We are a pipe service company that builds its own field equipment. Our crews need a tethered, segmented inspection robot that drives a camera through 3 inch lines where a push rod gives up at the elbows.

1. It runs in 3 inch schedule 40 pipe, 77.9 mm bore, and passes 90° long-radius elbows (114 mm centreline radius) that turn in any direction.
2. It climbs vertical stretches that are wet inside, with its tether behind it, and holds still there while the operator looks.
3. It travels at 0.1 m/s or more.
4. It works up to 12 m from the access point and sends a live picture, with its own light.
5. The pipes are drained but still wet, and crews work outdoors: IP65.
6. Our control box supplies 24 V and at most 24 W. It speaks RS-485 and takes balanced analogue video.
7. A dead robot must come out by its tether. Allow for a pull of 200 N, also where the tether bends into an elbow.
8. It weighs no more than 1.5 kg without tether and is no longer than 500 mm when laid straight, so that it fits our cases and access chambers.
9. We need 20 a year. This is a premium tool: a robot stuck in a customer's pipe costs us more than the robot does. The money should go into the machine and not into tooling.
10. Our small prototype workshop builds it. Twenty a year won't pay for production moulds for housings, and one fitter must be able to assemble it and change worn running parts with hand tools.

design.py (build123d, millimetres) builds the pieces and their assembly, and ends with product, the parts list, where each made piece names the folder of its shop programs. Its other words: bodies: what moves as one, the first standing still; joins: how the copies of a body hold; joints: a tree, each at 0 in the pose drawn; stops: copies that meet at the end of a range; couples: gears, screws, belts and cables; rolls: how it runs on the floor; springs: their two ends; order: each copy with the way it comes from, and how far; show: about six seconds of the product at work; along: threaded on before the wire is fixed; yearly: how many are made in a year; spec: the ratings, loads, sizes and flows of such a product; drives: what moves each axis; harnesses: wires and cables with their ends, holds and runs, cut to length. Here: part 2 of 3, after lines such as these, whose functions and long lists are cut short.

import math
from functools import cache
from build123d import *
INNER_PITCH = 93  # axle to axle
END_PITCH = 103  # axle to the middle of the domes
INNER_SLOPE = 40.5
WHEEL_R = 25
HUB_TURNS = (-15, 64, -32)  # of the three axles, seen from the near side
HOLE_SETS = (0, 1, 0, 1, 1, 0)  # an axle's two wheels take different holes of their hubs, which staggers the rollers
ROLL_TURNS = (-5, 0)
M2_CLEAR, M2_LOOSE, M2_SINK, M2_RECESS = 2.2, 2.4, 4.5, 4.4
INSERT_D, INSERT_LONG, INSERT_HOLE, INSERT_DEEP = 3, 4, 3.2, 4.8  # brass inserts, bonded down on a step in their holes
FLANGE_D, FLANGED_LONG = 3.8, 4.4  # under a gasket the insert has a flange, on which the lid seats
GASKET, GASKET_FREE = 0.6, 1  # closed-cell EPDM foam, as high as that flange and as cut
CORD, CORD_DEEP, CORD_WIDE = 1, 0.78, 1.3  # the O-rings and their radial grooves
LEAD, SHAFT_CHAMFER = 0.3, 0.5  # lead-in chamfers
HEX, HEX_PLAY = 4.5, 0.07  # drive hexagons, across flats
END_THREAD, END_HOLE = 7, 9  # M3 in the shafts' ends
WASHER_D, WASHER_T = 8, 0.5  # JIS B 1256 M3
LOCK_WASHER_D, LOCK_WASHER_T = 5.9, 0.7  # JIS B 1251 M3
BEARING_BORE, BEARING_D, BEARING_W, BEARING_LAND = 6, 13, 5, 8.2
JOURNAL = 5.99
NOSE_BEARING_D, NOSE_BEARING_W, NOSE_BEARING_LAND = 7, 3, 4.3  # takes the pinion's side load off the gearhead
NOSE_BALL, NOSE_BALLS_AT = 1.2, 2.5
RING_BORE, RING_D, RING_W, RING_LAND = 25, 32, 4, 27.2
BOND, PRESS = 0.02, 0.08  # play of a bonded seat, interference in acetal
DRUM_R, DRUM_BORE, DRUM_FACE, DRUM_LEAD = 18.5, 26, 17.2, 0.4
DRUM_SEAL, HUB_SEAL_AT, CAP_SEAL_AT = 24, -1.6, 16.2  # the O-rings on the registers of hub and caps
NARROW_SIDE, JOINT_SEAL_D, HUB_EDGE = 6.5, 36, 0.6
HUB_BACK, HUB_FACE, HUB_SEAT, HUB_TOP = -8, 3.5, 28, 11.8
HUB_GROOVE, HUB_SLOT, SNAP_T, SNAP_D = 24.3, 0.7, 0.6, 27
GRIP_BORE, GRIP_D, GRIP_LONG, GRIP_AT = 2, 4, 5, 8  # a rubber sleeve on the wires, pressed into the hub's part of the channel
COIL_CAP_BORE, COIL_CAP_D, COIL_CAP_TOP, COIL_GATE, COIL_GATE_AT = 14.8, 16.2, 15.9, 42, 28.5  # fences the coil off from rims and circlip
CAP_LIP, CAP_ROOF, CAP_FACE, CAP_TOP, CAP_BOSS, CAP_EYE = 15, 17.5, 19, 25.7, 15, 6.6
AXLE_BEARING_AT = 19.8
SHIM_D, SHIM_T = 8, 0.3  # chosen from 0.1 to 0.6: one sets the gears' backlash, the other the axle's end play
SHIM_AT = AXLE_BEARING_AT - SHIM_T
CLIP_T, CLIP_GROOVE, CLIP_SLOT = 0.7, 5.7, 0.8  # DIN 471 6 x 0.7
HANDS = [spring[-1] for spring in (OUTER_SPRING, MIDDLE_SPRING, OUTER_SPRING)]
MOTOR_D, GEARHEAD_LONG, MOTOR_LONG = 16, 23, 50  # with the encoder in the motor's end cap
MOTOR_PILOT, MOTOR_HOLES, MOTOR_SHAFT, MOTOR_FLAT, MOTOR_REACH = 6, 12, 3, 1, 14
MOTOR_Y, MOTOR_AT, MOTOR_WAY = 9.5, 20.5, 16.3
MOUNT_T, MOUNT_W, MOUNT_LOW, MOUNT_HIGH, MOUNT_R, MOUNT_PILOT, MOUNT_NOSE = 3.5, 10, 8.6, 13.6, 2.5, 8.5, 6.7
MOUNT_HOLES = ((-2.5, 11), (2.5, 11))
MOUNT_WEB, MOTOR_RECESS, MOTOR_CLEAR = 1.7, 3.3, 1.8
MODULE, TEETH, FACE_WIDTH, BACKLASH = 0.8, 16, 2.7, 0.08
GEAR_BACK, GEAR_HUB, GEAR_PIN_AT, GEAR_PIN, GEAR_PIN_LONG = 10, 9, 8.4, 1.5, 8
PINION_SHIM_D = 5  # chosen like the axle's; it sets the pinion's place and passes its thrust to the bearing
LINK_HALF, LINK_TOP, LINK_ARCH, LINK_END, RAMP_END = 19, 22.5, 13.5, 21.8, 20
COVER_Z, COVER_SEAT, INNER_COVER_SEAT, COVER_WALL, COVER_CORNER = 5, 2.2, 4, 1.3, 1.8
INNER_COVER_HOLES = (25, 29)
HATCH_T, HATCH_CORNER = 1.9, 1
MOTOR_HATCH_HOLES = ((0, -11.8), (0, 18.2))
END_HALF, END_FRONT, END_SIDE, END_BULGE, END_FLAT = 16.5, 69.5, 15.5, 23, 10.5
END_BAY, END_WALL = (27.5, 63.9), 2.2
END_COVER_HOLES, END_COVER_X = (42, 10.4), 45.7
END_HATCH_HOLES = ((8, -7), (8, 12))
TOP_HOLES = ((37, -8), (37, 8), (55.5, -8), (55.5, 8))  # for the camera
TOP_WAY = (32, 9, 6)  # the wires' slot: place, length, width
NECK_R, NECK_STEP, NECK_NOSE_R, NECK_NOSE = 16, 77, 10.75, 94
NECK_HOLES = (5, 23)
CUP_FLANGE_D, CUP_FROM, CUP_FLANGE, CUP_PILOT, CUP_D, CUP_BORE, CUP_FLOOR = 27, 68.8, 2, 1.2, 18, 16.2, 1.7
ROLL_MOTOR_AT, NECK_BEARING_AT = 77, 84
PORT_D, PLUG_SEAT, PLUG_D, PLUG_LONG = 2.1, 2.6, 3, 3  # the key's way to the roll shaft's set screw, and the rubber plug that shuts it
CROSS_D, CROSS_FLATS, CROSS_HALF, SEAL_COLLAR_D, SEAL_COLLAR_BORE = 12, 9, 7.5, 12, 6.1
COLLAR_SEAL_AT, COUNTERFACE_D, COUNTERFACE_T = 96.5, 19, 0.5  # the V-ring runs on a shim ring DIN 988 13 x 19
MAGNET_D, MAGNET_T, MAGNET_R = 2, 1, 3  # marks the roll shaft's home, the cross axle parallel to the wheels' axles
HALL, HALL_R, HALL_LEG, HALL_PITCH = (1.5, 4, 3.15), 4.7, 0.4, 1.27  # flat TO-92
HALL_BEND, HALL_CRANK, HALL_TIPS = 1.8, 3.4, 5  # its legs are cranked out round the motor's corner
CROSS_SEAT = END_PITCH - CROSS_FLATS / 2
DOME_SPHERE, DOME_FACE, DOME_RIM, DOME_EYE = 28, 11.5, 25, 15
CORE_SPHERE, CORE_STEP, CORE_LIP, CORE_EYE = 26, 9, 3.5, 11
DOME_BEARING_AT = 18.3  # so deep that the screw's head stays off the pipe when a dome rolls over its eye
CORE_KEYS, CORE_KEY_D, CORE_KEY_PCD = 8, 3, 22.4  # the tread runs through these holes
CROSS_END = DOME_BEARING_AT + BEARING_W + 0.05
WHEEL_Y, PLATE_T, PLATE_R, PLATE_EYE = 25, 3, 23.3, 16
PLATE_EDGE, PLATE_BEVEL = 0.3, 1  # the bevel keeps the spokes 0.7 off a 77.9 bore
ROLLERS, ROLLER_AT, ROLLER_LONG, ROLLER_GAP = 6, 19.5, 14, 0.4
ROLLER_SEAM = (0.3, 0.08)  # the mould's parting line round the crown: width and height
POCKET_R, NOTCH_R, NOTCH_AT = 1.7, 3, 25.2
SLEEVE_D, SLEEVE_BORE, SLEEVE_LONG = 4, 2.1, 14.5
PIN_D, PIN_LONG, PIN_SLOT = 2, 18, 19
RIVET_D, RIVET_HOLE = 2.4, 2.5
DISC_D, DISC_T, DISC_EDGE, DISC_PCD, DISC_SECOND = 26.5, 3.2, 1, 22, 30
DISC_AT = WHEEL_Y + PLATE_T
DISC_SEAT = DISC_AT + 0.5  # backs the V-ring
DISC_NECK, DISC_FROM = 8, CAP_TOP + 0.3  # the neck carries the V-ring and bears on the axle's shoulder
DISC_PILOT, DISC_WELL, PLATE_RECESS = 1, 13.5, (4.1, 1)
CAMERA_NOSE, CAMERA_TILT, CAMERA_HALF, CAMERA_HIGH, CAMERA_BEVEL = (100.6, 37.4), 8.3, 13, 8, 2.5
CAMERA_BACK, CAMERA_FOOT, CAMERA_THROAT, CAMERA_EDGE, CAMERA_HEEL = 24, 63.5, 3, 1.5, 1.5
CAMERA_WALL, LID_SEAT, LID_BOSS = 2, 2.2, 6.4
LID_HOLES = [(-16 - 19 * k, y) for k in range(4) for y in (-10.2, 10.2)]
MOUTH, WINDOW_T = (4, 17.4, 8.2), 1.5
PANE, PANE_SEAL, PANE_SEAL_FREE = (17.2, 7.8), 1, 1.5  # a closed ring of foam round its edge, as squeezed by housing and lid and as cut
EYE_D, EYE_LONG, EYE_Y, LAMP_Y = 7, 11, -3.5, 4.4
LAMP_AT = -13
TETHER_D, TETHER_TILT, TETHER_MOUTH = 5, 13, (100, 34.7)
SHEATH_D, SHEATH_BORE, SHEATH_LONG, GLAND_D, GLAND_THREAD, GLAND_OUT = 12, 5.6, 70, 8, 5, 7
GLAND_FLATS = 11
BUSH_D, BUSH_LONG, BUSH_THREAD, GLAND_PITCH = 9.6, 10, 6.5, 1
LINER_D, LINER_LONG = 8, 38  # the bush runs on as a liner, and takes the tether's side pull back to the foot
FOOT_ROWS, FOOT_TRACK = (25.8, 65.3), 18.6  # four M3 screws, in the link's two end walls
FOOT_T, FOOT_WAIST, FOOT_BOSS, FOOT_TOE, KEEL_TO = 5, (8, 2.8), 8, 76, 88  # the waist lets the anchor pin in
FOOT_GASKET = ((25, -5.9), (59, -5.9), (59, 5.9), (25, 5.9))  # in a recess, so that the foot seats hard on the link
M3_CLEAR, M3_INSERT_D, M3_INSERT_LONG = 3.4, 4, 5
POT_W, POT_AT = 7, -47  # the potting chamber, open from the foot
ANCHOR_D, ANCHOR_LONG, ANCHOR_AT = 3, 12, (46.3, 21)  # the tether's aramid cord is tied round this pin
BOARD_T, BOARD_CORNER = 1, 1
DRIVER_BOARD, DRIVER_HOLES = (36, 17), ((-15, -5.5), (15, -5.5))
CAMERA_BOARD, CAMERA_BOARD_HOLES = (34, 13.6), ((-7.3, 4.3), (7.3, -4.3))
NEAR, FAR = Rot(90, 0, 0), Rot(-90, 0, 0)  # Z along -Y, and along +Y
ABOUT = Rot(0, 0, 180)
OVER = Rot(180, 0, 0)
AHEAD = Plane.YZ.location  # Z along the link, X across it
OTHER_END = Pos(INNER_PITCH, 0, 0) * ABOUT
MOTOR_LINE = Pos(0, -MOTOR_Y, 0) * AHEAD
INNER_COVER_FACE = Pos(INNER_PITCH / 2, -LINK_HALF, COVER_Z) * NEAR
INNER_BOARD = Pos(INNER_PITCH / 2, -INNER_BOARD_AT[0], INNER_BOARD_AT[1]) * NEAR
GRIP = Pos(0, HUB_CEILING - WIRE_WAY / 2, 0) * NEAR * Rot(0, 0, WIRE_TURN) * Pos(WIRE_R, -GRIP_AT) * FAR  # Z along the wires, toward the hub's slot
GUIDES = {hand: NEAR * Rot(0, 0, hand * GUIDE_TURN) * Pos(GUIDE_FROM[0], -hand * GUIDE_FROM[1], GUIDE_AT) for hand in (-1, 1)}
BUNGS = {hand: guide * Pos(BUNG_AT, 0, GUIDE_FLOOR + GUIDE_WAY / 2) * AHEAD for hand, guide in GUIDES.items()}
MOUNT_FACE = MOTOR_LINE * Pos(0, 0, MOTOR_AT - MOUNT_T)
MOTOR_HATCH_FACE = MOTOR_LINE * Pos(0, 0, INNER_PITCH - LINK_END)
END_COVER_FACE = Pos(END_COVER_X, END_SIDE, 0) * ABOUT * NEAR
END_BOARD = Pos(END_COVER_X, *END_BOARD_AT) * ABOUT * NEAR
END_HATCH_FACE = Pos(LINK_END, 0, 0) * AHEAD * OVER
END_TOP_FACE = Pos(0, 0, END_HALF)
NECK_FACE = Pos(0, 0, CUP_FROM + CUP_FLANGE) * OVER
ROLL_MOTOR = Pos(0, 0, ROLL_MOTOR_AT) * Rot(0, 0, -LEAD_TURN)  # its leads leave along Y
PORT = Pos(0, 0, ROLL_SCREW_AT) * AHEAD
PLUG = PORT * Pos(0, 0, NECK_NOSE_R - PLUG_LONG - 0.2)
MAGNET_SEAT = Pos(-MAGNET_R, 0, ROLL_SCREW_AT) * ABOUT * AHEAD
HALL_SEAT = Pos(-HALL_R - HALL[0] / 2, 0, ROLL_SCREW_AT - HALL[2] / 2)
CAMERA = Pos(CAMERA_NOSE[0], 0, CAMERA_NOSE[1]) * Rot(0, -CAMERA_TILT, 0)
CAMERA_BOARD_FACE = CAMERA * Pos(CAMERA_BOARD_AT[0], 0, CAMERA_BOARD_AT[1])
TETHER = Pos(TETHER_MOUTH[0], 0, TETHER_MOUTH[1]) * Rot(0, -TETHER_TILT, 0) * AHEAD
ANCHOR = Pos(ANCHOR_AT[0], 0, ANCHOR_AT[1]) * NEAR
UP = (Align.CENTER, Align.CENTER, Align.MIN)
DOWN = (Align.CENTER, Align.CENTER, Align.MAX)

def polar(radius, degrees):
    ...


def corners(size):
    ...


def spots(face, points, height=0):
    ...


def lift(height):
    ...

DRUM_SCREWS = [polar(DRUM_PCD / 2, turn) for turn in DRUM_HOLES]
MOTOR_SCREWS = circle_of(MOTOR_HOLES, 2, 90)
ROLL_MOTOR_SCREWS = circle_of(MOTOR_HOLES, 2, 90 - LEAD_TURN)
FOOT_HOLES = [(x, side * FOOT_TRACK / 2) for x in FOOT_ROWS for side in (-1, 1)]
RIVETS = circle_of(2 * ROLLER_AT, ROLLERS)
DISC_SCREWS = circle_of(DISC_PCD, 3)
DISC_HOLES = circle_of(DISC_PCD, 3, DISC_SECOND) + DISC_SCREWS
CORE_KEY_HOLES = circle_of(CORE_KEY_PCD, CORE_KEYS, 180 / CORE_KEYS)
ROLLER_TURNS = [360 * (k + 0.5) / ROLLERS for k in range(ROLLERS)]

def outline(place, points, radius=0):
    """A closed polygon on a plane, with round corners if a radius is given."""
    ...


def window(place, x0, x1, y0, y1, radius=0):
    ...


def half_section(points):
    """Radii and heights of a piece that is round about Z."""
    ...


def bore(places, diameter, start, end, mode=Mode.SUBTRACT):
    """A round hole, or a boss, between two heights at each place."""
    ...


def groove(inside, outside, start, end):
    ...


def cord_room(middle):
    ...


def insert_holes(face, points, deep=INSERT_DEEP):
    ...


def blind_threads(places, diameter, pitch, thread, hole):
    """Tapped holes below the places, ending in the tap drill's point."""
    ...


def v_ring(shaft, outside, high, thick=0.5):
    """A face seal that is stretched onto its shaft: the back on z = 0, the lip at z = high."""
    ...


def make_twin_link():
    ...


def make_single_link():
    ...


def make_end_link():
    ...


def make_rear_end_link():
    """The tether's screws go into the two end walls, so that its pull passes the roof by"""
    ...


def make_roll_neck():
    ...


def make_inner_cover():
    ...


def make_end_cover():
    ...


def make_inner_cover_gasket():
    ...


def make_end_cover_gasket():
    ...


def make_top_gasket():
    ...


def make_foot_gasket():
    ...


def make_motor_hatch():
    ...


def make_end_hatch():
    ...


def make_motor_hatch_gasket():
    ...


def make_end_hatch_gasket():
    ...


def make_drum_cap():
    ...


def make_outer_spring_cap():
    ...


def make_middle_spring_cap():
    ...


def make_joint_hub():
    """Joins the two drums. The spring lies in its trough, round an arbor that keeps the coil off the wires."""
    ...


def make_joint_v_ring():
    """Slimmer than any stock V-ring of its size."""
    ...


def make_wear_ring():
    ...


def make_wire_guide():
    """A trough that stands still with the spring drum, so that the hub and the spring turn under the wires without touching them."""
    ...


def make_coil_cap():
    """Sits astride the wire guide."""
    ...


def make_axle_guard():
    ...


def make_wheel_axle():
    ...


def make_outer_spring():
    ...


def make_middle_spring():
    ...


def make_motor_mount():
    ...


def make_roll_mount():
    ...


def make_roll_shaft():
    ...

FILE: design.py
def make_seal_collar():
    start, end = NECK_BEARING_AT + 2 * BEARING_W, CROSS_SEAT
    with BuildPart() as collar:
        revolve(half_section([(SEAL_COLLAR_BORE / 2, start), (BEARING_LAND / 2, start), (BEARING_LAND / 2, start + 0.6), (SEAL_COLLAR_D / 2 - 0.5, start + 0.6),
                              (SEAL_COLLAR_D / 2, start + 1.1), (SEAL_COLLAR_D / 2, end), (SEAL_COLLAR_BORE / 2, end)]), Axis.Z)
        chamfer(collar.edges().group_by(Axis.Z)[0].sort_by(SortBy.RADIUS)[0], LEAD)
        groove(JOURNAL, JOURNAL + 2 * CORD_DEEP, *cord_room(COLLAR_SEAL_AT))
    return collar.part


def make_cross_axle():
    half = [(CROSS_D / 2, CROSS_HALF), (BEARING_LAND / 2, DOME_FACE - 2), (BEARING_LAND / 2, DOME_FACE), (JOURNAL / 2, DOME_FACE),
            (JOURNAL / 2, CROSS_END - LEAD), (JOURNAL / 2 - LEAD, CROSS_END), (0, CROSS_END)]
    with BuildPart() as axle:
        revolve(half_section([(r, -z) for r, z in half[::-1]] + half), Axis.Z)
        with Locations((CROSS_FLATS, 0), (-CROSS_FLATS, 0)):
            Box(CROSS_FLATS, CROSS_D, 2 * DOME_FACE, mode=Mode.SUBTRACT)
        with BuildSketch(Plane.YZ):
            RegularPolygon(HEX / 2, 6, major_radius=False, rotation=30)
        extrude(amount=CROSS_D, both=True, mode=Mode.SUBTRACT)
        blind_threads([lift(CROSS_END), OVER * lift(CROSS_END)], 3, 0.5, END_THREAD, END_HOLE)
    return axle.part


def on_sphere(sphere, r=None, z=None):
    return (r, math.sqrt(sphere**2 - r**2)) if z is None else (math.sqrt(sphere**2 - z**2), z)


CORE_EDGE, CORE_CROWN = on_sphere(CORE_SPHERE, z=DOME_FACE + CORE_LIP), on_sphere(CORE_SPHERE, z=DOME_BEARING_AT + BEARING_W)


def make_dome_core():
    seat, top = (BEARING_D - PRESS) / 2, CORE_CROWN[1]
    with BuildPart() as core:
        with BuildSketch(Plane.XZ):
            with BuildLine():
                Polyline(CORE_CROWN, (seat + LEAD, top), (seat, top - LEAD), (seat, DOME_BEARING_AT), (CORE_EYE / 2, DOME_BEARING_AT), (CORE_EYE / 2, DOME_FACE + BEARING_W),
                         (seat, DOME_FACE + BEARING_W), (seat, DOME_FACE + LEAD), (seat + LEAD, DOME_FACE), (CORE_STEP, DOME_FACE), (CORE_STEP, CORE_EDGE[1]), CORE_EDGE)
                RadiusArc(CORE_EDGE, CORE_CROWN, -CORE_SPHERE)
            make_face()
        revolve(axis=Axis.Z)
        bore(spots(Pos(), CORE_KEY_HOLES), CORE_KEY_D, DOME_FACE, top)
    return core.part


def make_dome_tread():
    rim, eye = on_sphere(DOME_SPHERE, DOME_RIM), on_sphere(DOME_SPHERE, DOME_EYE / 2)
    with BuildPart() as tread:
        with BuildSketch(Plane.XZ):
            with BuildLine():
                Polyline(CORE_EDGE, (CORE_STEP, CORE_EDGE[1]), (CORE_STEP, DOME_FACE), (DOME_RIM, DOME_FACE), rim)
                RadiusArc(rim, eye, -DOME_SPHERE)
                Polyline(eye, (DOME_EYE / 2, CORE_CROWN[1]), CORE_CROWN)
                RadiusArc(CORE_CROWN, CORE_EDGE, CORE_SPHERE)
            make_face()
        revolve(axis=Axis.Z)
        bore(spots(Pos(), CORE_KEY_HOLES), CORE_KEY_D, CORE_EDGE[1], CORE_CROWN[1] + 0.5, Mode.ADD)  # studs tie the crown to the back
    return tread.part


# Omni wheels


def pin_slot_outline():
    return window(Plane.XY, ROLLER_AT - PIN_D / 2, ROLLER_AT + PIN_D / 2, -PIN_SLOT / 2, PIN_SLOT / 2, 0.85)


def make_wheel_plate():
    """Half of a wheel's frame; the face with the pin slots lies on z = 0."""
    half, slot = ROLLER_LONG / 2 + ROLLER_GAP, pin_slot_outline()
    with BuildSketch() as pocket:
        with Locations((2 * ROLLER_AT, 0)):
            Circle(WHEEL_R + 0.6)
        with Locations((ROLLER_AT, 0)):
            Rectangle(ROLLER_AT, 2 * half, mode=Mode.INTERSECT)
        fillet(pocket.vertices().group_by(Axis.X)[0], POCKET_R)
    with BuildPart() as plate:
        with BuildSketch():
            Circle(PLATE_R)
            with PolarLocations(0, ROLLERS, ROLLER_TURNS[0]):
                add(pocket.sketch, mode=Mode.SUBTRACT)
            with PolarLocations(NOTCH_AT, ROLLERS):
                Circle(NOTCH_R, mode=Mode.SUBTRACT)
            Circle(PLATE_EYE / 2, mode=Mode.SUBTRACT)
        extrude(amount=PLATE_T)
        chamfer(plate.faces().sort_by(Axis.Z)[-1].outer_wire().edges(), PLATE_EDGE)
        revolve(half_section([(PLATE_R - PLATE_BEVEL, PLATE_T), (PLATE_R + PLATE_BEVEL, PLATE_T), (PLATE_R + PLATE_BEVEL, PLATE_T - 2 * PLATE_BEVEL)]), Axis.Z, mode=Mode.SUBTRACT)
        with BuildSketch():
            with PolarLocations(0, ROLLERS, ROLLER_TURNS[0]):
                add(slot)
        extrude(amount=PIN_D / 2, mode=Mode.SUBTRACT)
        bore(spots(Pos(), RIVETS), RIVET_HOLE, 0, PLATE_T)
        with Locations(*spots(lift(PLATE_T), DISC_SCREWS)):
            CounterBoreHole(M2_CLEAR / 2, PLATE_RECESS[0] / 2, PLATE_RECESS[1])
    return plate.part


def make_roller():
    wide, high = ROLLER_SEAM
    end = math.sqrt(WHEEL_R**2 - (ROLLER_LONG / 2) ** 2) - ROLLER_AT  # the crown follows the wheel's circle
    with BuildPart() as roller:
        with BuildSketch(Plane.XZ) as section:
            with BuildLine():
                ThreePointArc((end, -ROLLER_LONG / 2), (WHEEL_R - ROLLER_AT - high, 0), (end, ROLLER_LONG / 2))
                Polyline((end, ROLLER_LONG / 2), (SLEEVE_D / 2, ROLLER_LONG / 2), (SLEEVE_D / 2, -ROLLER_LONG / 2), (end, -ROLLER_LONG / 2))
            make_face()
            fillet(section.vertices().group_by(Axis.X)[-1], 1)
            with Locations((WHEEL_R - ROLLER_AT, 0)):
                Polygon((0, 0), (-2 * high, wide), (-2 * high, -wide), align=None)
        revolve(axis=Axis.Z)
    return roller.part


def make_roller_sleeve():
    with BuildPart() as sleeve:
        Cylinder(SLEEVE_D / 2, SLEEVE_LONG)
        Hole(SLEEVE_BORE / 2)
    return sleeve.part


def make_wheel_hub():
    top, pilot = DISC_AT + DISC_T, PLATE_EYE / 2 - 0.04
    with BuildPart() as hub:
        revolve(half_section([
            (0, DISC_FROM), (DISC_NECK / 2 - LEAD, DISC_FROM), (DISC_NECK / 2, DISC_FROM + LEAD), (DISC_NECK / 2, DISC_AT - DISC_PILOT), (pilot - LEAD, DISC_AT - DISC_PILOT), (pilot, DISC_AT - DISC_PILOT + LEAD),
            (pilot, DISC_AT), (DISC_D / 2, DISC_AT), (DISC_D / 2, top - DISC_EDGE), (DISC_D / 2 - DISC_EDGE, top), (0, top)]), Axis.Z)
        groove(DISC_NECK, DISC_WELL, DISC_FROM, DISC_SEAT)
        with BuildSketch(Plane.XY.offset(DISC_FROM)):
            RegularPolygon(HEX / 2, 6, major_radius=False)
        extrude(amount=top - DISC_FROM, mode=Mode.SUBTRACT)
        bore(spots(Pos(), DISC_HOLES), 2, DISC_AT, top)
    return hub.part


# Camera head and tether sleeve, in the end link's frame


def camera_point(x, z):
    point = (CAMERA * Pos(x, 0, z)).position
    return point.X, point.Z


def pane_outline(place, more=0):
    x, y = PANE[0] / 2 + more, PANE[1] / 2 + more
    return window(place, -x, x, -y, y, 1 + more)


@cache
def camera_shell():
    """Housing and lid as one hollow body."""
    foot, inner = END_HALF + GASKET, CAMERA_HIGH - CAMERA_WALL
    back = [(CAMERA_BACK, 29), (CAMERA_BACK, foot), (CAMERA_FOOT, foot), camera_point(-38.6, -CAMERA_HIGH)]
    ahead = [camera_point(*p) for p in ((-2.7, -CAMERA_HIGH), (0, -5.4), (0, 5.4), (-8.5, CAMERA_HIGH), (-34, CAMERA_HIGH), (-75.3, 4))]
    with BuildPart() as room:
        hollow = [camera_point(*p) for p in ((-40.6, -inner), (LAMP_AT + 1, -inner), (LAMP_AT + 1, inner), (-34, inner), (-74.6, 2.2))]
        extrude(outline(Plane.XZ, hollow + [(CAMERA_BACK + CAMERA_WALL, foot + COVER_SEAT), (CAMERA_FOOT - CAMERA_WALL, foot + COVER_SEAT)]), CAMERA_HALF - 2.6, both=True)
        bore(spots(CAMERA, LID_HOLES), LID_BOSS, -30, CAMERA_HIGH)
        for x, y in CAMERA_BOARD_HOLES:  # the board's posts grow out of the side walls
            extrude(window(CAMERA_BOARD_FACE, x - 2.8, x + 2.8, y - math.copysign(2.8, y), math.copysign(CAMERA_HALF, y), 2.5), -30, mode=Mode.SUBTRACT)
    with BuildPart() as shell:
        with BuildSketch(Plane.XZ) as side:
            Polygon(*back, *ahead, align=None)
            fillet(side.vertices().sort_by_distance((*back[-1], 0))[0], CAMERA_THROAT)
            fillet(side.vertices().sort_by_distance((*ahead[-1], 0))[0], CAMERA_HEEL)
        extrude(amount=CAMERA_HALF, both=True)
        rims = shell.edges().filter_by(lambda edge: abs(edge.center().Y) > CAMERA_HALF - 0.1)
        throat = rims.filter_by(lambda edge: CAMERA_FOOT - 0.1 < edge.center().X < ahead[0][0] and edge.center().Z < ahead[0][1])
        chamfer(throat, CAMERA_EDGE)
        for a, b in zip(ahead[2:], ahead[3:] + back[:1]):  # a bevel along each stretch of the roof
            along = Vector(a[0] - b[0], 0, a[1] - b[1])
            for side in (-1, 1):
                wedge = [(side * (CAMERA_HALF - 2 * CAMERA_BEVEL), CAMERA_BEVEL), (side * (CAMERA_HALF + 1), CAMERA_BEVEL), (side * (CAMERA_HALF + 1), -CAMERA_BEVEL - 1)]
                extrude(outline(Plane((b[0], 0, b[1]), (0, 1, 0), along).offset(-2), wedge), along.length + 4, mode=Mode.SUBTRACT)
        for side in (-1, 1):
            extrude(outline(CAMERA, [(1.5, side * (CAMERA_HALF - 3)), (1.5, side * (CAMERA_HALF + 1)), (-4.5, side * (CAMERA_HALF + 1))]), 10, both=True, mode=Mode.SUBTRACT)
            extrude(outline(Pos(CAMERA_BACK, side * CAMERA_HALF), [(1, 0), (0, 1), (-1, 0), (0, -1)]), CAMERA_NOSE[1], mode=Mode.SUBTRACT)
        add(room.part, mode=Mode.SUBTRACT)
        extrude(window(CAMERA * AHEAD, -MOUTH[1] / 2, MOUTH[1] / 2, -MOUTH[2] / 2, MOUTH[2] / 2, 1), -MOUTH[0], mode=Mode.SUBTRACT)
        extrude(pane_outline(CAMERA * AHEAD * lift(-MOUTH[0]), PANE_SEAL), WINDOW_T + 0.1, mode=Mode.SUBTRACT)  # groove for the window's gasket
        bore([CAMERA * AHEAD * Pos(EYE_Y, 0)], EYE_D + 0.2, -MOUTH[0] - EYE_LONG - 1, 0)
        bore([CAMERA * AHEAD * Pos(LAMP_Y, 0)], 5.2, LAMP_AT, 0)
    return shell.part


def make_camera_housing():
    with BuildPart() as housing:
        add(camera_shell())
        split(bisect_by=Plane(CAMERA), keep=Keep.BOTTOM)
        insert_holes(CAMERA, LID_HOLES)
        insert_holes(CAMERA_BOARD_FACE, CAMERA_BOARD_HOLES)
        bore(spots(END_TOP_FACE, TOP_HOLES), M2_LOOSE, 0, GASKET + COVER_SEAT)
        with BuildSketch(Plane(END_TOP_FACE * Pos(TOP_WAY[0], 0))):
            SlotOverall(*TOP_WAY[1:])
        extrude(amount=GASKET + COVER_SEAT, mode=Mode.SUBTRACT)
    return housing.part


def make_camera_lid():
    """In the camera's frame, the seam on z = 0."""
    with BuildPart() as lid:
        add(CAMERA.inverse() * camera_shell())
        split(bisect_by=Plane.XY.offset(GASKET))
        bore(spots(Pos(), LID_HOLES), M2_RECESS - 0.2, LID_SEAT, CAMERA_HIGH + 1)
        bore(spots(Pos(), LID_HOLES), M2_LOOSE, 0, LID_SEAT)
    return lid.part


def make_lid_gasket():
    seam = (CAMERA.inverse() * camera_shell() & Rectangle(200, 100)).faces().sort_by(SortBy.AREA)[-1]
    with BuildPart() as gasket:
        extrude(seam, GASKET_FREE, dir=(0, 0, 1))
        for side in (-1, 1):  # a tongue presses into each side of the window's gasket, and closes the seal line there
            tip = side * (PANE[0] / 2 + PANE_SEAL - 0.3)
            extrude(window(Plane.XY, -MOUTH[0], WINDOW_T + 0.1 - MOUTH[0], tip, tip + side * PANE_SEAL), GASKET_FREE)
        bore(spots(Pos(), LID_HOLES), FLANGE_D, 0, GASKET_FREE)
    return gasket.part


def make_camera_window():
    with BuildPart() as pane:
        extrude(pane_outline(Pos()), WINDOW_T)
    return pane.part


def make_window_gasket():
    """A closed ring, which housing and lid squeeze onto the window's edge"""
    squeeze = (PANE_SEAL_FREE - PANE_SEAL) / 2
    with BuildPart() as gasket:
        extrude(pane_outline(Pos(), PANE_SEAL + squeeze), WINDOW_T)
        extrude(pane_outline(Pos(), -squeeze), WINDOW_T, mode=Mode.SUBTRACT)
    return gasket.part


def make_tether_sleeve():
    foot, r = END_TOP_FACE, SHEATH_D / 2
    axis = lambda x: (x, TETHER_MOUTH[1] - (TETHER_MOUTH[0] - x) * math.tan(math.radians(TETHER_TILT)))
    heel, edge, cheek = FOOT_ROWS[0] + FOOT_BOSS / 2, (FOOT_TRACK + FOOT_BOSS) / 2, r - 0.1
    sole = [(LINK_END, edge), (END_FRONT, edge), (FOOT_TOE, cheek)]
    with BuildPart() as sleeve:
        bore([TETHER], SHEATH_D, -SHEATH_LONG - 6, 0, Mode.ADD)
        fillet(sleeve.edges().filter_by(GeomType.CIRCLE).sort_by(Axis.X)[0], 4)
        fillet(sleeve.edges().filter_by(GeomType.CIRCLE).sort_by(Axis.X)[-1], 0.6)
        keel = [(heel, END_HALF), (FOOT_TOE - 1, END_HALF), (KEEL_TO, axis(KEEL_TO)[1] - r), axis(KEEL_TO + r), axis(heel)]
        extrude(outline(Plane.XZ, keel), cheek, both=True)
        split(bisect_by=Plane(foot))
        extrude(outline(foot, sole + [(x, -y) for x, y in sole[::-1]], 3), FOOT_T)
        for side in (-1, 1):
            waist = window(foot * Pos(ANCHOR_AT[0], 0, FOOT_WAIST[1]), -FOOT_WAIST[0] / 2, FOOT_WAIST[0] / 2, side * (r + 0.1), side * edge)
            extrude(waist, FOOT_T, mode=Mode.SUBTRACT)
        bore([TETHER], SHEATH_BORE, -SHEATH_LONG, 0)
        bore([TETHER], LINER_D + 0.1, -LINER_LONG - 0.5, 0)
        bore([TETHER], BUSH_D + 0.1, -BUSH_LONG, 0)
        with BuildSketch(Plane(TETHER * Pos(0, -r, POT_AT))):
            SlotCenterToCenter(SHEATH_D, POT_W, rotation=90)
        extrude(amount=-SHEATH_LONG - POT_AT, mode=Mode.SUBTRACT)
        bore([ANCHOR], ANCHOR_D + 0.1, -edge, edge)
        with BuildSketch(Plane(foot * Pos(TOP_WAY[0], 0))):
            SlotOverall(*TOP_WAY[1:])
        extrude(amount=3.2, mode=Mode.SUBTRACT)
        extrude(outline(foot, FOOT_GASKET, 2), GASKET, mode=Mode.SUBTRACT)
        bore(spots(foot, FOOT_HOLES), M3_CLEAR, 0, FOOT_T)
    return sleeve.part


def make_gland_bush():  # tapped M8 x 1 for the gland
    head, liner = BUSH_D / 2, LINER_D / 2
    with BuildPart() as bush:
        revolve(half_section([(0, 0), (head, 0), (head, LEAD - BUSH_LONG), (head - LEAD, -BUSH_LONG), (liner, -BUSH_LONG), (liner, LEAD - LINER_LONG),
                              (liner - LEAD, -LINER_LONG), (0, -LINER_LONG)]), Axis.Z)
        blind_threads([Pos()], GLAND_D, GLAND_PITCH, BUSH_THREAD, BUSH_LONG + 1)
        bore([Pos()], SHEATH_BORE, -LINER_LONG, 0)
    return bush.part


# Boards


def bare_board(size, holes):
    with BuildPart() as board:
        with BuildSketch():
            RectangleRounded(*size, BOARD_CORNER)
            with Locations(*holes):
                Circle(M2_CLEAR / 2, mode=Mode.SUBTRACT)
        extrude(amount=BOARD_T)
    return board.part


def make_driver_board():
    return bare_board(DRIVER_BOARD, DRIVER_HOLES)


def make_camera_board():
    return bare_board(CAMERA_BOARD, CAMERA_BOARD_HOLES)

# Bought parts


def make_gearmotor():
    """Gearhead, motor and encoder, the face on z = 0"""
    r, end = MOTOR_D / 2, -MOTOR_LONG
    with BuildPart() as case:
        revolve(half_section([(0, -3), (1.55, -3), (1.55, 1), (MOTOR_PILOT / 2, 1), (MOTOR_PILOT / 2, 0), (r - 0.4, 0), (r, -0.4), (r, 0.3 - GEARHEAD_LONG),
                              (r - 0.3, -GEARHEAD_LONG), (r, -0.3 - GEARHEAD_LONG), (r, end + 0.5), (r - 0.5, end), (0, end)]), Axis.Z)
        bore(spots(Pos(), MOTOR_SCREWS), 1.6, -3.2, 0)
    return case.part


def make_motor_shaft():
    with BuildPart() as shaft:
        bore([Pos()], MOTOR_SHAFT, -3, MOTOR_REACH, Mode.ADD)
        chamfer(shaft.edges().group_by(Axis.Z)[-1], 0.2)
        with Locations((MOTOR_FLAT + 1, 0, 3)):
            Box(2, MOTOR_SHAFT, MOTOR_REACH, align=UP, mode=Mode.SUBTRACT)
    return shaft.part


def tooth_gap(share):
    """The gap between two teeth of a mitre gear, square to the pitch cone, at a share of the cone distance."""
    cone = MODULE * TEETH / math.sqrt(2)
    base = cone * math.cos(math.radians(20))
    involute = lambda r: math.tan(math.acos(base / r)) - math.acos(base / r)
    half = lambda r: (math.pi * MODULE + BACKLASH) / (4 * cone) + involute(max(r, base)) - involute(cone)
    flank = [((r * math.cos(half(r)) - cone) * share, r * math.sin(half(r)) * share) for r in (cone - 1.25 * MODULE, base, cone, cone + 1.1 * MODULE)]
    other = [(x, -y) for x, y in flank]
    with BuildSketch(Plane(Vector(1, 0, 1).normalized() * cone * share, (1, 0, -1), (1, 0, 1))) as gap:
        with BuildLine():
            ThreePointArc(*flank[1:])
            Polyline(flank[3], (2 * MODULE * share, 0), other[3])
            ThreePointArc(*other[:0:-1])
            Polyline(other[1], other[0], flank[0], flank[1])
        make_face()
    return gap.sketch


@cache
def mitre_gear(first_gap):
    """The pitch cone's apex at the origin, the hub toward +z"""
    pitch, slant = MODULE * TEETH / 2, MODULE / math.sqrt(2)
    toe = 1 - FACE_WIDTH / (pitch * math.sqrt(2))
    tip, root = (pitch + slant, pitch - slant), (pitch - 1.5 * slant, pitch + 1.5 * slant)
    with BuildPart() as gap:
        loft([tooth_gap(toe - 0.08), tooth_gap(1.05)], ruled=True)
    with BuildPart() as gear:
        revolve(half_section([(0, root[1] * toe), (root[0] * toe, root[1] * toe), (tip[0] * toe, tip[1] * toe), tip, root, (GEAR_HUB / 2, root[1]),
                              (GEAR_HUB / 2, GEAR_BACK - 0.4), (BEARING_LAND / 2, GEAR_BACK), (0, GEAR_BACK)]), Axis.Z)
        with PolarLocations(0, TEETH, first_gap):
            add(gap.part, mode=Mode.SUBTRACT)
    return gear.part


def make_motor_gear():
    with BuildPart() as gear:
        add(mitre_gear(0))
        with BuildSketch():  # the flat in the bore carries the torque; the set screw only holds the gear's place
            Circle((MOTOR_SHAFT + BOND) / 2)
            split(bisect_by=Plane.YZ.offset(MOTOR_FLAT + BOND / 2), keep=Keep.BOTTOM)
        extrude(amount=GEAR_BACK, mode=Mode.SUBTRACT)
        bore([lift(GEAR_PIN_AT) * AHEAD], 2, 0, GEAR_HUB)
    return gear.part


def make_axle_gear():
    with BuildPart() as gear:
        add(mitre_gear(180 / TEETH))
        bore([Pos()], BEARING_BORE, 0, GEAR_BACK)
        bore([lift(GEAR_PIN_AT) * AHEAD], GEAR_PIN, -GEAR_HUB, GEAR_HUB)
    return gear.part


def ring(inside, outside, high, edge=0):
    with BuildPart() as part:
        with BuildSketch(Plane.XZ) as section:
            with Locations((inside / 2, 0)):
                Rectangle((outside - inside) / 2, high, align=Align.MIN)
            if edge:
                chamfer(section.vertices().group_by(Axis.X)[0 if edge < 0 else -1], abs(edge))
        revolve(axis=Axis.Z)
    return part.part


def bearing_outer(land, outside, wide):
    with BuildPart() as outer:
        add(ring(land + 0.1, outside, wide, 0.05 * wide))
        bore([Pos(), lift(wide - 0.3)], 0.86 * outside, 0, 0.3)  # the shields lie below the ring's faces
    return outer.part


def nose_bearing():
    """Outer and inner ring of a 683; the balls are drawn as a bead on the outer one"""
    with BuildPart() as outer:
        add(bearing_outer(NOSE_BEARING_LAND, NOSE_BEARING_D, NOSE_BEARING_W))
        with Locations(lift(NOSE_BEARING_W / 2)):
            Torus(NOSE_BALLS_AT, NOSE_BALL / 2)
    with BuildPart() as inner:
        add(ring(MOTOR_SHAFT, NOSE_BEARING_LAND, NOSE_BEARING_W, -0.1))
        with Locations(lift(NOSE_BEARING_W / 2)):
            Torus(NOSE_BALLS_AT, 0.53 * NOSE_BALL, mode=Mode.SUBTRACT)
    return outer.part, inner.part


def socket(height, flats, deep):
    with BuildSketch(Plane.XY.offset(height)) as key:
        RegularPolygon(flats / 2, 6, major_radius=False)
    extrude(key.sketch, -deep, mode=Mode.SUBTRACT)


def cap_screw(d, long):  # ISO 4762
    head, key = {1.6: (3, 1.5), 2: (3.8, 1.5), 3: (5.5, 2.5)}[d]
    with BuildPart() as screw:
        revolve(half_section([(0, -long), (0.38 * d, -long), (d / 2, 0.12 * d - long), (d / 2, 0), (head / 2, 0), (head / 2, 0.9 * d), (head / 2 - 0.1 * d, d), (0, d)]), Axis.Z)
        socket(d, key, 0.55 * d)
    return screw.part


def countersunk_screw(long):  # ISO 10642 M2
    with BuildPart() as screw:
        revolve(half_section([(0, -long), (0.8, -long), (1, 0.2 - long), (1, -1.24), (2.24, 0), (0, 0)]), Axis.Z)
        socket(0, 1.3, 0.9)
    return screw.part


def set_screw(d, long):  # ISO 4026
    with BuildPart() as screw:
        revolve(half_section([(0, -long), (0.38 * d, -long), (d / 2, 0.12 * d - long), (d / 2, 0), (0, 0)]), Axis.Z)
        socket(0, {2: 0.9, 3: 1.5}[d], 1.2)
    return screw.part


def dowel(d, long):  # ISO 2338
    with BuildPart() as pin:
        Cylinder(d / 2, long, align=UP)
        chamfer(pin.edges().filter_by(GeomType.CIRCLE), d / 10)
    return pin.part


def make_gear_pin():  # ISO 8752
    with BuildPart() as pin:
        with Locations((0, 0, -GEAR_PIN_LONG / 2)):
            Cylinder(GEAR_PIN / 2, GEAR_PIN_LONG)
            chamfer(pin.edges().filter_by(GeomType.CIRCLE), 0.35, 0.15)
            Cylinder(GEAR_PIN / 2 - 0.3, GEAR_PIN_LONG, mode=Mode.SUBTRACT)
        with Locations((0, -GEAR_PIN / 2, -GEAR_PIN_LONG / 2)):
            Box(0.18, GEAR_PIN, GEAR_PIN_LONG, mode=Mode.SUBTRACT)
    return pin.part


def make_retaining_ring():
    with BuildPart() as clip:
        add(ring(HUB_GROOVE, SNAP_D, SNAP_T))
        with Locations((SNAP_D / 2, 0)):
            Box(SNAP_D / 2, 2, 4 * SNAP_T, mode=Mode.SUBTRACT)
    return clip.part


def make_lock_washer():  # pressed flat
    with BuildPart() as washer:
        add(ring(3.1, LOCK_WASHER_D, LOCK_WASHER_T))
        with Locations(Pos(LOCK_WASHER_D / 2, 0) * Rot(30, 0, 0)):
            Box(LOCK_WASHER_D, 0.3, LOCK_WASHER_D, mode=Mode.SUBTRACT)
    return washer.part


def make_insert(thread=2, outside=INSERT_D, long=INSERT_LONG):
    with BuildPart() as insert:
        Cylinder(outside / 2, long, align=DOWN)
        Hole(thread / 2)
    return insert.part


def make_flanged_insert():
    with BuildPart() as insert:
        Cylinder(FLANGE_D / 2, GASKET, align=UP)
        Cylinder(INSERT_D / 2, FLANGED_LONG - GASKET, align=DOWN)
        bore([lift(GASKET)], 2, -FLANGED_LONG, 0)
    return insert.part


def make_magnet():
    with BuildPart() as magnet:
        Cylinder(MAGNET_D / 2, MAGNET_T, align=UP)
        chamfer(magnet.edges().filter_by(GeomType.CIRCLE), 0.15)
    return magnet.part


def make_hall_switch():
    with BuildPart() as switch:
        Box(*HALL, align=UP)
        chamfer(switch.edges().filter_by(Axis.Z).group_by(Axis.X)[-1], 0.7)
        with BuildSketch(*[Plane.XZ.offset(k * HALL_PITCH) for k in (-1, 0, 1)]):
            with BuildLine():
                FilletPolyline((0, 0), (0, -HALL_BEND), (-HALL_CRANK, -HALL_BEND), (-HALL_CRANK, -HALL_TIPS), radius=0.6)
            trace(line_width=HALL_LEG)
        extrude(amount=HALL_LEG / 2, both=True)
    return switch.part


def make_rivet():
    """A blind rivet as set through both plates."""
    r, back = RIVET_D / 2, -2 * PLATE_T
    with BuildPart() as rivet:
        with BuildSketch(Plane.XZ):
            with BuildLine():
                Polyline((2.4, 0.3), (2.4, 0), (r, 0), (r, back), (1.6, back))
                ThreePointArc((1.6, back), (1.5, back - 1.3), (0, back - 2.2))
                Polyline((0, back - 2.2), (0, -2), (0.75, -2), (0.75, 0.7))
                ThreePointArc((0.75, 0.7), (1.6, 0.6), (2.4, 0.3))
            make_face()
        revolve(axis=Axis.Z)
    return rivet.part


def make_circlip():  # DIN 471 6 x 0.7
    with BuildPart() as clip:
        with BuildSketch():
            with Locations((0, 0.25)):
                Circle(3.9)
            with Locations((-1.95, -3.4), (1.95, -3.4)):
                RectangleRounded(2.4, 3, 0.9)
            with Locations((-1.95, -3.9), (1.95, -3.9)):
                Circle(0.6, mode=Mode.SUBTRACT)
            Circle(CLIP_GROOVE / 2, mode=Mode.SUBTRACT)
            Rectangle(1.5, 6, align=(Align.CENTER, Align.MAX), mode=Mode.SUBTRACT)
        extrude(amount=CLIP_T)
    return clip.part


def o_ring(inside):
    with BuildPart() as seal:
        Torus((inside + CORD) / 2, CORD / 2)
    return seal.part


def make_gland():
    with BuildPart() as gland:
        bore([Pos()], GLAND_FLATS - 0.5, 0, GLAND_OUT, Mode.ADD)
        fillet(gland.edges().group_by(Axis.Z)[-1], 1.8)
        with BuildSketch():
            RegularPolygon(GLAND_FLATS / 2, 6, major_radius=False)
        extrude(amount=3)
        bore([Pos()], GLAND_D, -GLAND_THREAD, 0, Mode.ADD)
        Hole(TETHER_D / 2)
    return gland.part


def make_camera():
    with BuildPart() as camera:
        Cylinder(EYE_D / 2, EYE_LONG, align=DOWN)
        Cone(1, 2.5, 0.8, align=DOWN, mode=Mode.SUBTRACT)
    return camera.part


def make_lamp():
    with BuildPart() as lamp:
        bore([Pos()], 5, 0, 8.6, Mode.ADD)
        fillet(lamp.edges().group_by(Axis.Z)[-1], 2.4)
        bore([Pos()], 5.8, 0, 1, Mode.ADD)
        with Locations((-1.25, 0), (1.25, 0)):
            Box(0.5, 0.5, 4, align=DOWN)
    return lamp.part


SPAN, RISE = polar(INNER_PITCH, INNER_SLOPE)
END_SLOPE = math.degrees(math.asin(RISE / END_PITCH))
PEAK_FOLD, VALLEY_FOLD = INNER_SLOPE + END_SLOPE, 2 * INNER_SLOPE
FRONT_SLOPE = END_SLOPE - 0.5
LINK_1 = Pos(-SPAN, 0, WHEEL_R + RISE) * ABOUT * Rot(0, FRONT_SLOPE, 0)
LINK_2 = Pos(-SPAN, 0, WHEEL_R + RISE) * Rot(0, INNER_SLOPE, 0)
LINK_3 = Pos(SPAN, 0, WHEEL_R + RISE) * ABOUT * Rot(0, INNER_SLOPE, 0)
LINK_4 = Pos(SPAN, 0, WHEEL_R + RISE) * Rot(0, END_SLOPE, 0)
ENDS = [LINK_1, LINK_4]
GEAR_DRUMS = [LINK_2, LINK_2 * OTHER_END, LINK_3]
SPRING_DRUMS = [LINK_1, LINK_3 * OTHER_END, LINK_4]
WIRE_GUIDES = [drum * GUIDES[hand] for drum, hand in zip(SPRING_DRUMS, HANDS)]
WIRE_BUNGS = [drum * BUNGS[hand] for drum, hand in zip(SPRING_DRUMS, HANDS)]
INNER_SIDES = [side * INNER_COVER_FACE for side in (*GEAR_DRUMS, SPRING_DRUMS[1])]
END_SIDES = [end * END_COVER_FACE for end in ENDS]
CAPS = [drum * NEAR for drum in GEAR_DRUMS + SPRING_DRUMS]
HUBS = [drum * FAR for drum in GEAR_DRUMS]
AXLE_TURNS = [HUB_TURNS[0] + INNER_SLOPE, 180 - HUB_TURNS[1] - INNER_SLOPE, 180 - HUB_TURNS[2] + INNER_SLOPE]  # each seen from its gear drum
AXLES = [drum * NEAR * Rot(0, 0, turn) for drum, turn in zip(GEAR_DRUMS, AXLE_TURNS)]
PINIONS = [drum * MOTOR_LINE * Rot(0, 0, 180 - math.remainder(turn, 360 / TEETH)) for drum, turn in zip(GEAR_DRUMS, AXLE_TURNS)]
DRIVE_MOTORS = [drum * MOTOR_LINE * lift(MOTOR_AT) * OVER * ABOUT for drum in GEAR_DRUMS]
DISCS = [Pos(drum.position) * NEAR * Rot(0, 0, turn) * side for drum, turn in zip(GEAR_DRUMS, HUB_TURNS) for side in (Pos(), OVER)]
WHEELS = [disc * Rot(0, 0, HOLE_SETS[k] * DISC_SECOND) * lift(WHEEL_Y) for k, disc in enumerate(DISCS)]
ROLLER_PLACES = [wheel * Rot(0, 0, turn) * Pos(ROLLER_AT, 0) * NEAR for wheel in WHEELS for turn in ROLLER_TURNS]
NECKS = [end * AHEAD for end in ENDS]
ROLLS = [neck * Rot(0, 0, turn) for neck, turn in zip(NECKS, ROLL_TURNS)]
CROSSES = [roll * lift(END_PITCH) * Rot(0, 90, 0) for roll in ROLLS]
DOMES = [cross * side for cross in CROSSES for side in (Pos(), OVER)]
BOARDS = [drum * INNER_BOARD for drum in GEAR_DRUMS] + [end * END_BOARD for end in ENDS]
HEAD = LINK_1 * CAMERA
SMALL_BEARINGS = ([cap * lift(AXLE_BEARING_AT) for cap in CAPS] + [neck * lift(NECK_BEARING_AT + k * BEARING_W) for neck in NECKS for k in (0, 1)]
                  + [dome * lift(at) for dome in DOMES for at in (DOME_FACE, DOME_BEARING_AT)])
SHAFT_ENDS = [dome * lift(CROSS_END) for dome in DOMES] + [roll * lift(END_PITCH + CROSS_FLATS / 2) for roll in ROLLS]
AXLE_ENDS = [disc * lift(DISC_AT + DISC_T) for disc in DISCS]

# The inserts, each with the copy that carries it. A screw goes into each, in the same order.
GEAR_LINKS, SPRING_LINKS, END_LINKS = ["Twin link-1", "Twin link-1", "Single link-1"], ["End link-1", "Single link-1", "Rear end link-1"], ["End link-1", "Rear end link-1"]


def seats(hosts, faces, points):
    return [(host, place) for host, face in zip(hosts, faces) for place in spots(face, points)]


SEATS = {
    "Inner cover screw": seats(GEAR_LINKS + ["Single link-1"], INNER_SIDES, corners(INNER_COVER_HOLES)),
    "End cover screw": seats(END_LINKS, END_SIDES, corners(END_COVER_HOLES)),
    "Foot screw": seats(END_LINKS[:1], [LINK_1 * END_TOP_FACE], TOP_HOLES),
    "Sleeve screw": seats(END_LINKS[1:], [LINK_4 * END_TOP_FACE], FOOT_HOLES),
    "Mount screw": seats(GEAR_LINKS, [drum * MOUNT_FACE for drum in GEAR_DRUMS], MOUNT_HOLES),
    "Hatch screw": seats(GEAR_LINKS, [drum * MOTOR_HATCH_FACE for drum in GEAR_DRUMS], MOTOR_HATCH_HOLES) + seats(END_LINKS, [end * END_HATCH_FACE for end in ENDS], END_HATCH_HOLES),
    "Board screw": seats(GEAR_LINKS + END_LINKS, BOARDS, DRIVER_HOLES) + seats(["Camera housing-1"], [LINK_1 * CAMERA_BOARD_FACE], CAMERA_BOARD_HOLES),
    "Neck screw": seats(["Roll neck-1", "Roll neck-2"], [neck * NECK_FACE for neck in NECKS], corners(NECK_HOLES)),
    "Spring drum screw": seats(SPRING_LINKS, [cap * lift(DRUM_FACE) for cap in CAPS[3:]], DRUM_SCREWS),
    "Lid screw": seats(["Camera housing-1"], [HEAD], LID_HOLES),
}
PLAIN_SEATS = [seat for name in ("Mount screw", "Board screw", "Neck screw", "Spring drum screw") for seat in SEATS[name]]
FLANGED_SEATS = [seat for name in ("Inner cover screw", "End cover screw", "Foot screw", "Hatch screw", "Lid screw") for seat in SEATS[name]]


def screwed(name, grip):
    return [place * lift(grip) for _, place in SEATS[name]]


if __name__ == "__main__":
    neck, inner_cover, end_cover = make_roll_neck(), make_inner_cover(), make_end_cover()
    wear_ring, wire_guide, coil_cap = make_wear_ring(), make_wire_guide(), make_coil_cap()
    inner_gasket, end_gasket = make_inner_cover_gasket(), make_end_cover_gasket()
    motor_hatch, end_hatch, motor_hatch_gasket, end_hatch_gasket = make_motor_hatch(), make_end_hatch(), make_motor_hatch_gasket(), make_end_hatch_gasket()
    cap, outer_cap, hub, guard = make_drum_cap(), make_outer_spring_cap(), make_joint_hub(), make_axle_guard()
    axle, spring, mount = make_wheel_axle(), make_outer_spring(), make_motor_mount()
    roll_mount, roll_shaft, collar, cross, core, tread = make_roll_mount(), make_roll_shaft(), make_seal_collar(), make_cross_axle(), make_dome_core(), make_dome_tread()
    plate, roller, sleeve, disc, rivet, board = make_wheel_plate(), make_roller(), make_roller_sleeve(), make_wheel_hub(), make_rivet(), make_driver_board()
    motor, shaft, motor_gear, axle_gear, magnet, hall_switch = make_gearmotor(), make_motor_shaft(), make_motor_gear(), make_axle_gear(), make_magnet(), make_hall_switch()
    outer, inner = bearing_outer(BEARING_LAND, BEARING_D, BEARING_W), ring(BEARING_BORE, BEARING_LAND, BEARING_W, -0.2)
    nose_outer, nose_inner = nose_bearing()
    joint_outer, joint_inner = ring(RING_LAND + 0.1, RING_D, RING_W, 0.2), ring(RING_BORE, RING_LAND, RING_W, -0.2)
    # V-8A and V-12A, 3.7 and 5.5 high when free; their lips are drawn pressed
    axle_seal, roll_seal = v_ring(DISC_NECK, 12, DISC_SEAT - CAP_TOP + 0.1), v_ring(SEAL_COLLAR_D, 18, CROSS_SEAT - NECK_NOSE + 0.1)
    joint_seal, drum_seal, neck_seal, collar_seal = make_joint_v_ring(), o_ring(DRUM_SEAL), o_ring(CUP_FLANGE_D), o_ring(BEARING_BORE)
    shim, pinion_shim = ring(BEARING_BORE + 0.05, SHIM_D, SHIM_T), ring(MOTOR_SHAFT + 0.05, PINION_SHIM_D, SHIM_T)
    counterface, washer = ring(BEARING_D + 0.1, COUNTERFACE_D, COUNTERFACE_T), ring(3.2, WASHER_D, WASHER_T)
    wire_sleeve, lock_washer, m3_insert = ring(GRIP_BORE, GRIP_D, GRIP_LONG), make_lock_washer(), make_insert(3, M3_INSERT_D, M3_INSERT_LONG)
    snap_ring, circlip, insert, flanged_insert = make_retaining_ring(), make_circlip(), make_insert(), make_flanged_insert()
    m16x4, m2x4, m2x6, m2x8, m2x10, m3x6, m3x10 = (cap_screw(*size) for size in ((1.6, 4), (2, 4), (2, 6), (2, 8), (2, 10), (3, 6), (3, 10)))
    sunk_6, sunk_22, grub_2, grub_3 = countersunk_screw(6), countersunk_screw(22), set_screw(2, 3), set_screw(3, 3)
    roller_pin, gear_pin, port_plug = dowel(PIN_D, PIN_LONG), make_gear_pin(), dowel(PLUG_D, PLUG_LONG)
    SQUEEZE = lift((GASKET - GASKET_FREE) / 2)  # gaskets are drawn as cut, into the faces that squeeze them
    assembly = Compound(children=[
        LINK_2 * make_twin_link(),  # Twin link-1
        LINK_3 * make_single_link(),  # Single link-1
        LINK_1 * make_end_link(),  # End link-1
        LINK_4 * make_rear_end_link(),  # Rear end link-1
        *[place * neck for place in NECKS],  # Roll neck
        *[place * lift(GASKET) * inner_cover for place in INNER_SIDES],  # Inner cover
        *[place * SQUEEZE * inner_gasket for place in INNER_SIDES],  # Inner cover gasket
        *[place * lift(GASKET) * end_cover for place in END_SIDES],  # End cover
        *[place * SQUEEZE * end_gasket for place in END_SIDES],  # End cover gasket
        *[place * MOTOR_HATCH_FACE * lift(GASKET) * motor_hatch for place in GEAR_DRUMS],  # Motor hatch
        *[place * MOTOR_HATCH_FACE * SQUEEZE * motor_hatch_gasket for place in GEAR_DRUMS],  # Motor hatch gasket
        *[place * END_HATCH_FACE * lift(GASKET) * end_hatch for place in ENDS],  # End hatch
        *[place * END_HATCH_FACE * SQUEEZE * end_hatch_gasket for place in ENDS],  # End hatch gasket
        LINK_1 * END_TOP_FACE * SQUEEZE * make_top_gasket(),  # Top gasket-1
        LINK_4 * END_TOP_FACE * SQUEEZE * make_foot_gasket(),  # Foot gasket-1
        *[place * cap for place in CAPS[:3]],  # Drum cap
        *[place * outer_cap for place in CAPS[3::2]],  # Outer spring cap
        CAPS[4] * make_middle_spring_cap(),  # Middle spring cap-1
        *[place * lift(CAP_SEAL_AT) * drum_seal for place in CAPS],  # Drum O-ring
        *[place * lift(HUB_SEAL_AT) * drum_seal for place in HUBS],  # Drum O-ring
        *[place * hub for place in HUBS],  # Joint hub
        *[place * guard for place in HUBS],  # Axle guard
        *[place * GRIP * lift(-GRIP_LONG / 2) * wire_sleeve for place in GEAR_DRUMS],  # Wire sleeve
        *[place * wire_sleeve for place in WIRE_BUNGS],  # Wire sleeve
        *[place * lift(NARROW_SIDE) * joint_outer for place in HUBS],  # Joint bearing outer ring
        *[place * lift(NARROW_SIDE) * joint_inner for place in HUBS],  # Joint bearing inner ring
        *[place * lift(NARROW_SIDE + RING_W) * snap_ring for place in HUBS],  # Retaining ring
        *[place * lift(HUB_FACE) * joint_seal for place in HUBS],  # Joint V-ring
        *[place * lift(NARROW_SIDE) * wear_ring for place in CAPS[3:]],  # Wear ring
        *[place * wire_guide for place in WIRE_GUIDES],  # Wire guide
        *[place * Rot(0, 0, -hand * COIL_GATE_AT) * coil_cap for place, hand in zip(CAPS[3:], HANDS)],  # Coil cap
        *[place * spring for place in HUBS[::2]],  # Outer torsion spring
        HUBS[1] * make_middle_spring(),  # Middle torsion spring-1
        *[place * OVER * axle for place in AXLES],  # Wheel axle
        *[place * lift(MOTOR_Y) * axle_gear for place in AXLES],  # Axle mitre gear
        *[place * lift(MOTOR_Y + GEAR_PIN_AT) * AHEAD * lift(GEAR_PIN_LONG / 2) * gear_pin for place in AXLES],  # Gear pin
        *[place * OVER * lift(SHIM_AT - CLIP_SLOT) * circlip for place in AXLES],  # Axle circlip
        *[place * side * lift(SHIM_AT) * shim for place in AXLES for side in (Pos(), OVER)],  # Axle shim
        *[place * lift(DISC_SEAT) * OVER * axle_seal for place in DISCS],  # Axle V-ring
        *[place * MOUNT_FACE * mount for place in GEAR_DRUMS],  # Motor mount
        *[place * MOUNT_FACE * lift(-MOUNT_NOSE) * nose_outer for place in GEAR_DRUMS],  # Pinion bearing outer ring
        *[place * MOUNT_FACE * lift(-MOUNT_NOSE) * nose_inner for place in GEAR_DRUMS],  # Pinion bearing inner ring
        *[place * motor for place in DRIVE_MOTORS],  # Drive gearmotor
        *[place * lift(MOTOR_AT) * OVER * shaft for place in PINIONS],  # Drive gearmotor shaft
        *[place * motor_gear for place in PINIONS],  # Motor mitre gear
        *[place * lift(GEAR_BACK) * pinion_shim for place in PINIONS],  # Pinion shim
        *[place * lift(GEAR_PIN_AT) * AHEAD * lift(MOTOR_FLAT + 3) * grub_2 for place in PINIONS],  # Gear set screw
        *[place * disc for place in DISCS],  # Wheel hub
        *[place * side * plate for place in WHEELS for side in (Pos(), OVER)],  # Wheel plate
        *[place * roller for place in ROLLER_PLACES],  # Roller
        *[place * sleeve for place in ROLLER_PLACES],  # Roller sleeve
        *[place * lift(-PIN_LONG / 2) * roller_pin for place in ROLLER_PLACES],  # Roller pin
        *[place * rivet for wheel in WHEELS for place in spots(wheel, RIVETS, PLATE_T)],  # Blind rivet
        *[place * roll_mount for place in NECKS],  # Roll mount
        *[place * lift(END_FRONT - 0.3) * neck_seal for place in NECKS],  # Neck O-ring
        *[place * ROLL_MOTOR * motor for place in NECKS],  # Roll gearmotor
        *[place * lift(ROLL_MOTOR_AT) * shaft for place in ROLLS],  # Roll gearmotor shaft
        *[place * roll_shaft for place in ROLLS],  # Roll shaft
        *[place * PORT * lift(MOTOR_FLAT + 3) * grub_3 for place in ROLLS],  # Roll set screw
        *[place * PLUG * port_plug for place in NECKS],  # Port plug
        *[place * collar for place in ROLLS],  # Seal collar
        *[place * lift(COLLAR_SEAL_AT) * collar_seal for place in ROLLS],  # Collar O-ring
        *[place * lift(NECK_NOSE - COUNTERFACE_T) * counterface for place in NECKS],  # Seal counterface
        *[place * MAGNET_SEAT * magnet for place in ROLLS],  # Home magnet
        *[place * HALL_SEAT * hall_switch for place in NECKS],  # Home sensor
        *[place * lift(CROSS_SEAT) * OVER * roll_seal for place in ROLLS],  # Roll V-ring
        *[place * cross for place in CROSSES],  # Cross axle
        *[place * core for place in DOMES],  # Dome core
        *[place * tread for place in DOMES],  # Dome tread
        *[place * outer for place in SMALL_BEARINGS],  # Bearing outer ring
        *[place * inner for place in SMALL_BEARINGS],  # Bearing inner ring
        LINK_1 * make_camera_housing(),  # Camera housing-1
        HEAD * SQUEEZE * make_lid_gasket(),  # Lid gasket-1
        HEAD * make_camera_lid(),  # Camera lid-1
        HEAD * AHEAD * lift(-MOUTH[0]) * make_camera_window(),  # Camera window-1
        HEAD * AHEAD * lift(-MOUTH[0]) * make_window_gasket(),  # Window gasket-1
        HEAD * AHEAD * Pos(EYE_Y, 0, -MOUTH[0] - 0.1) * make_camera(),  # Camera-1
        HEAD * AHEAD * Pos(LAMP_Y, 0, LAMP_AT) * make_lamp(),  # Lamp-1
        LINK_1 * CAMERA_BOARD_FACE * make_camera_board(),  # Camera board-1
        *[place * board for place in BOARDS],  # Driver board
        LINK_4 * make_tether_sleeve(),  # Tether sleeve-1
        LINK_4 * TETHER * make_gland_bush(),  # Gland bush-1
        LINK_4 * TETHER * make_gland(),  # Cable gland-1
        LINK_4 * ANCHOR * lift(-ANCHOR_LONG / 2) * dowel(ANCHOR_D, ANCHOR_LONG),  # Anchor pin-1
        *[place * insert for _, place in PLAIN_SEATS],  # Insert
        *[place * flanged_insert for _, place in FLANGED_SEATS],  # Flanged insert
        *[place * m3_insert for _, place in SEATS["Sleeve screw"]],  # Sleeve insert
        *[place * m3x10 for place in screwed("Sleeve screw", FOOT_T)],  # Sleeve screw
        *[place * m2x8 for place in screwed("Inner cover screw", GASKET + INNER_COVER_SEAT)],  # Inner cover screw
        *[place * m2x6 for place in screwed("End cover screw", GASKET + COVER_SEAT)],  # End cover screw
        *[place * m2x6 for place in screwed("Foot screw", GASKET + COVER_SEAT)],  # Foot screw
        *[place * m2x6 for place in screwed("Mount screw", MOUNT_T)],  # Mount screw
        *[place * sunk_6 for place in screwed("Hatch screw", GASKET + HATCH_T)],  # Hatch screw
        *[place * m2x4 for place in screwed("Board screw", BOARD_T)],  # Board screw
        *[place * m2x10 for place in screwed("Neck screw", CUP_FROM + CUP_FLANGE - END_BAY[1])],  # Neck screw
        *[place * m2x6 for place in screwed("Lid screw", LID_SEAT)],  # Lid screw
        *[place * sunk_22 for side in CAPS[:3] for place in spots(side, DRUM_SCREWS, CAP_FACE)],  # Gear drum screw
        *[place * sunk_6 for place in screwed("Spring drum screw", CAP_FACE - DRUM_FACE)],  # Spring drum screw
        *[place * m16x4 for motor in DRIVE_MOTORS for place in spots(motor, MOTOR_SCREWS, MOUNT_WEB)],  # Motor screw
        *[place * m16x4 for side in NECKS for place in spots(side, ROLL_MOTOR_SCREWS, ROLL_MOTOR_AT + CUP_FLOOR)],  # Motor screw
        *[place * m2x8 for wheel in WHEELS for place in spots(wheel * OVER, DISC_SCREWS, PLATE_T - PLATE_RECESS[1])],  # Hub screw
        *[place * washer for place in AXLE_ENDS + SHAFT_ENDS],  # Washer
        *[place * lift(WASHER_T) * m3x6 for place in AXLE_ENDS],  # Axle screw with thread lock
        *[place * lift(WASHER_T) * lock_washer for place in SHAFT_ENDS],  # Lock washer
        *[place * lift(WASHER_T + LOCK_WASHER_T) * m3x6 for place in SHAFT_ENDS],  # Dome screw with thread lock
    ])


# The product


def at(place, x=0, y=0, z=0):
    return [round(v, 3) for v in (place * Pos(x, y, z)).position]


def way(place, x=0, y=0, z=1):
    return [round(v, 6) for v in ((place * Pos(x, y, z)).position - place.position).normalized()]


def one(name, k):
    return f"{name}-{k + 1}"


def lot(name, k, count, skip=0):
    """The copies in the k-th set of so many."""
    return [one(name, skip + k * count + i) for i in range(count)]

def each(k, *names):
    return [one(name, k) for name in names]


def put(copies, place=None, travel=15):
    """A step of the order: the copies come in along the place's Z."""
    return {"put": [copies] if isinstance(copies, str) else copies, **({"from": way(place), "travel": travel} if place else {})}


def made(material, finish, *names, **more):
    return {name: {"folder": name.lower().replace(" ", "_").replace("-", "_"), "material": material, "finish": finish, **more} for name in names}
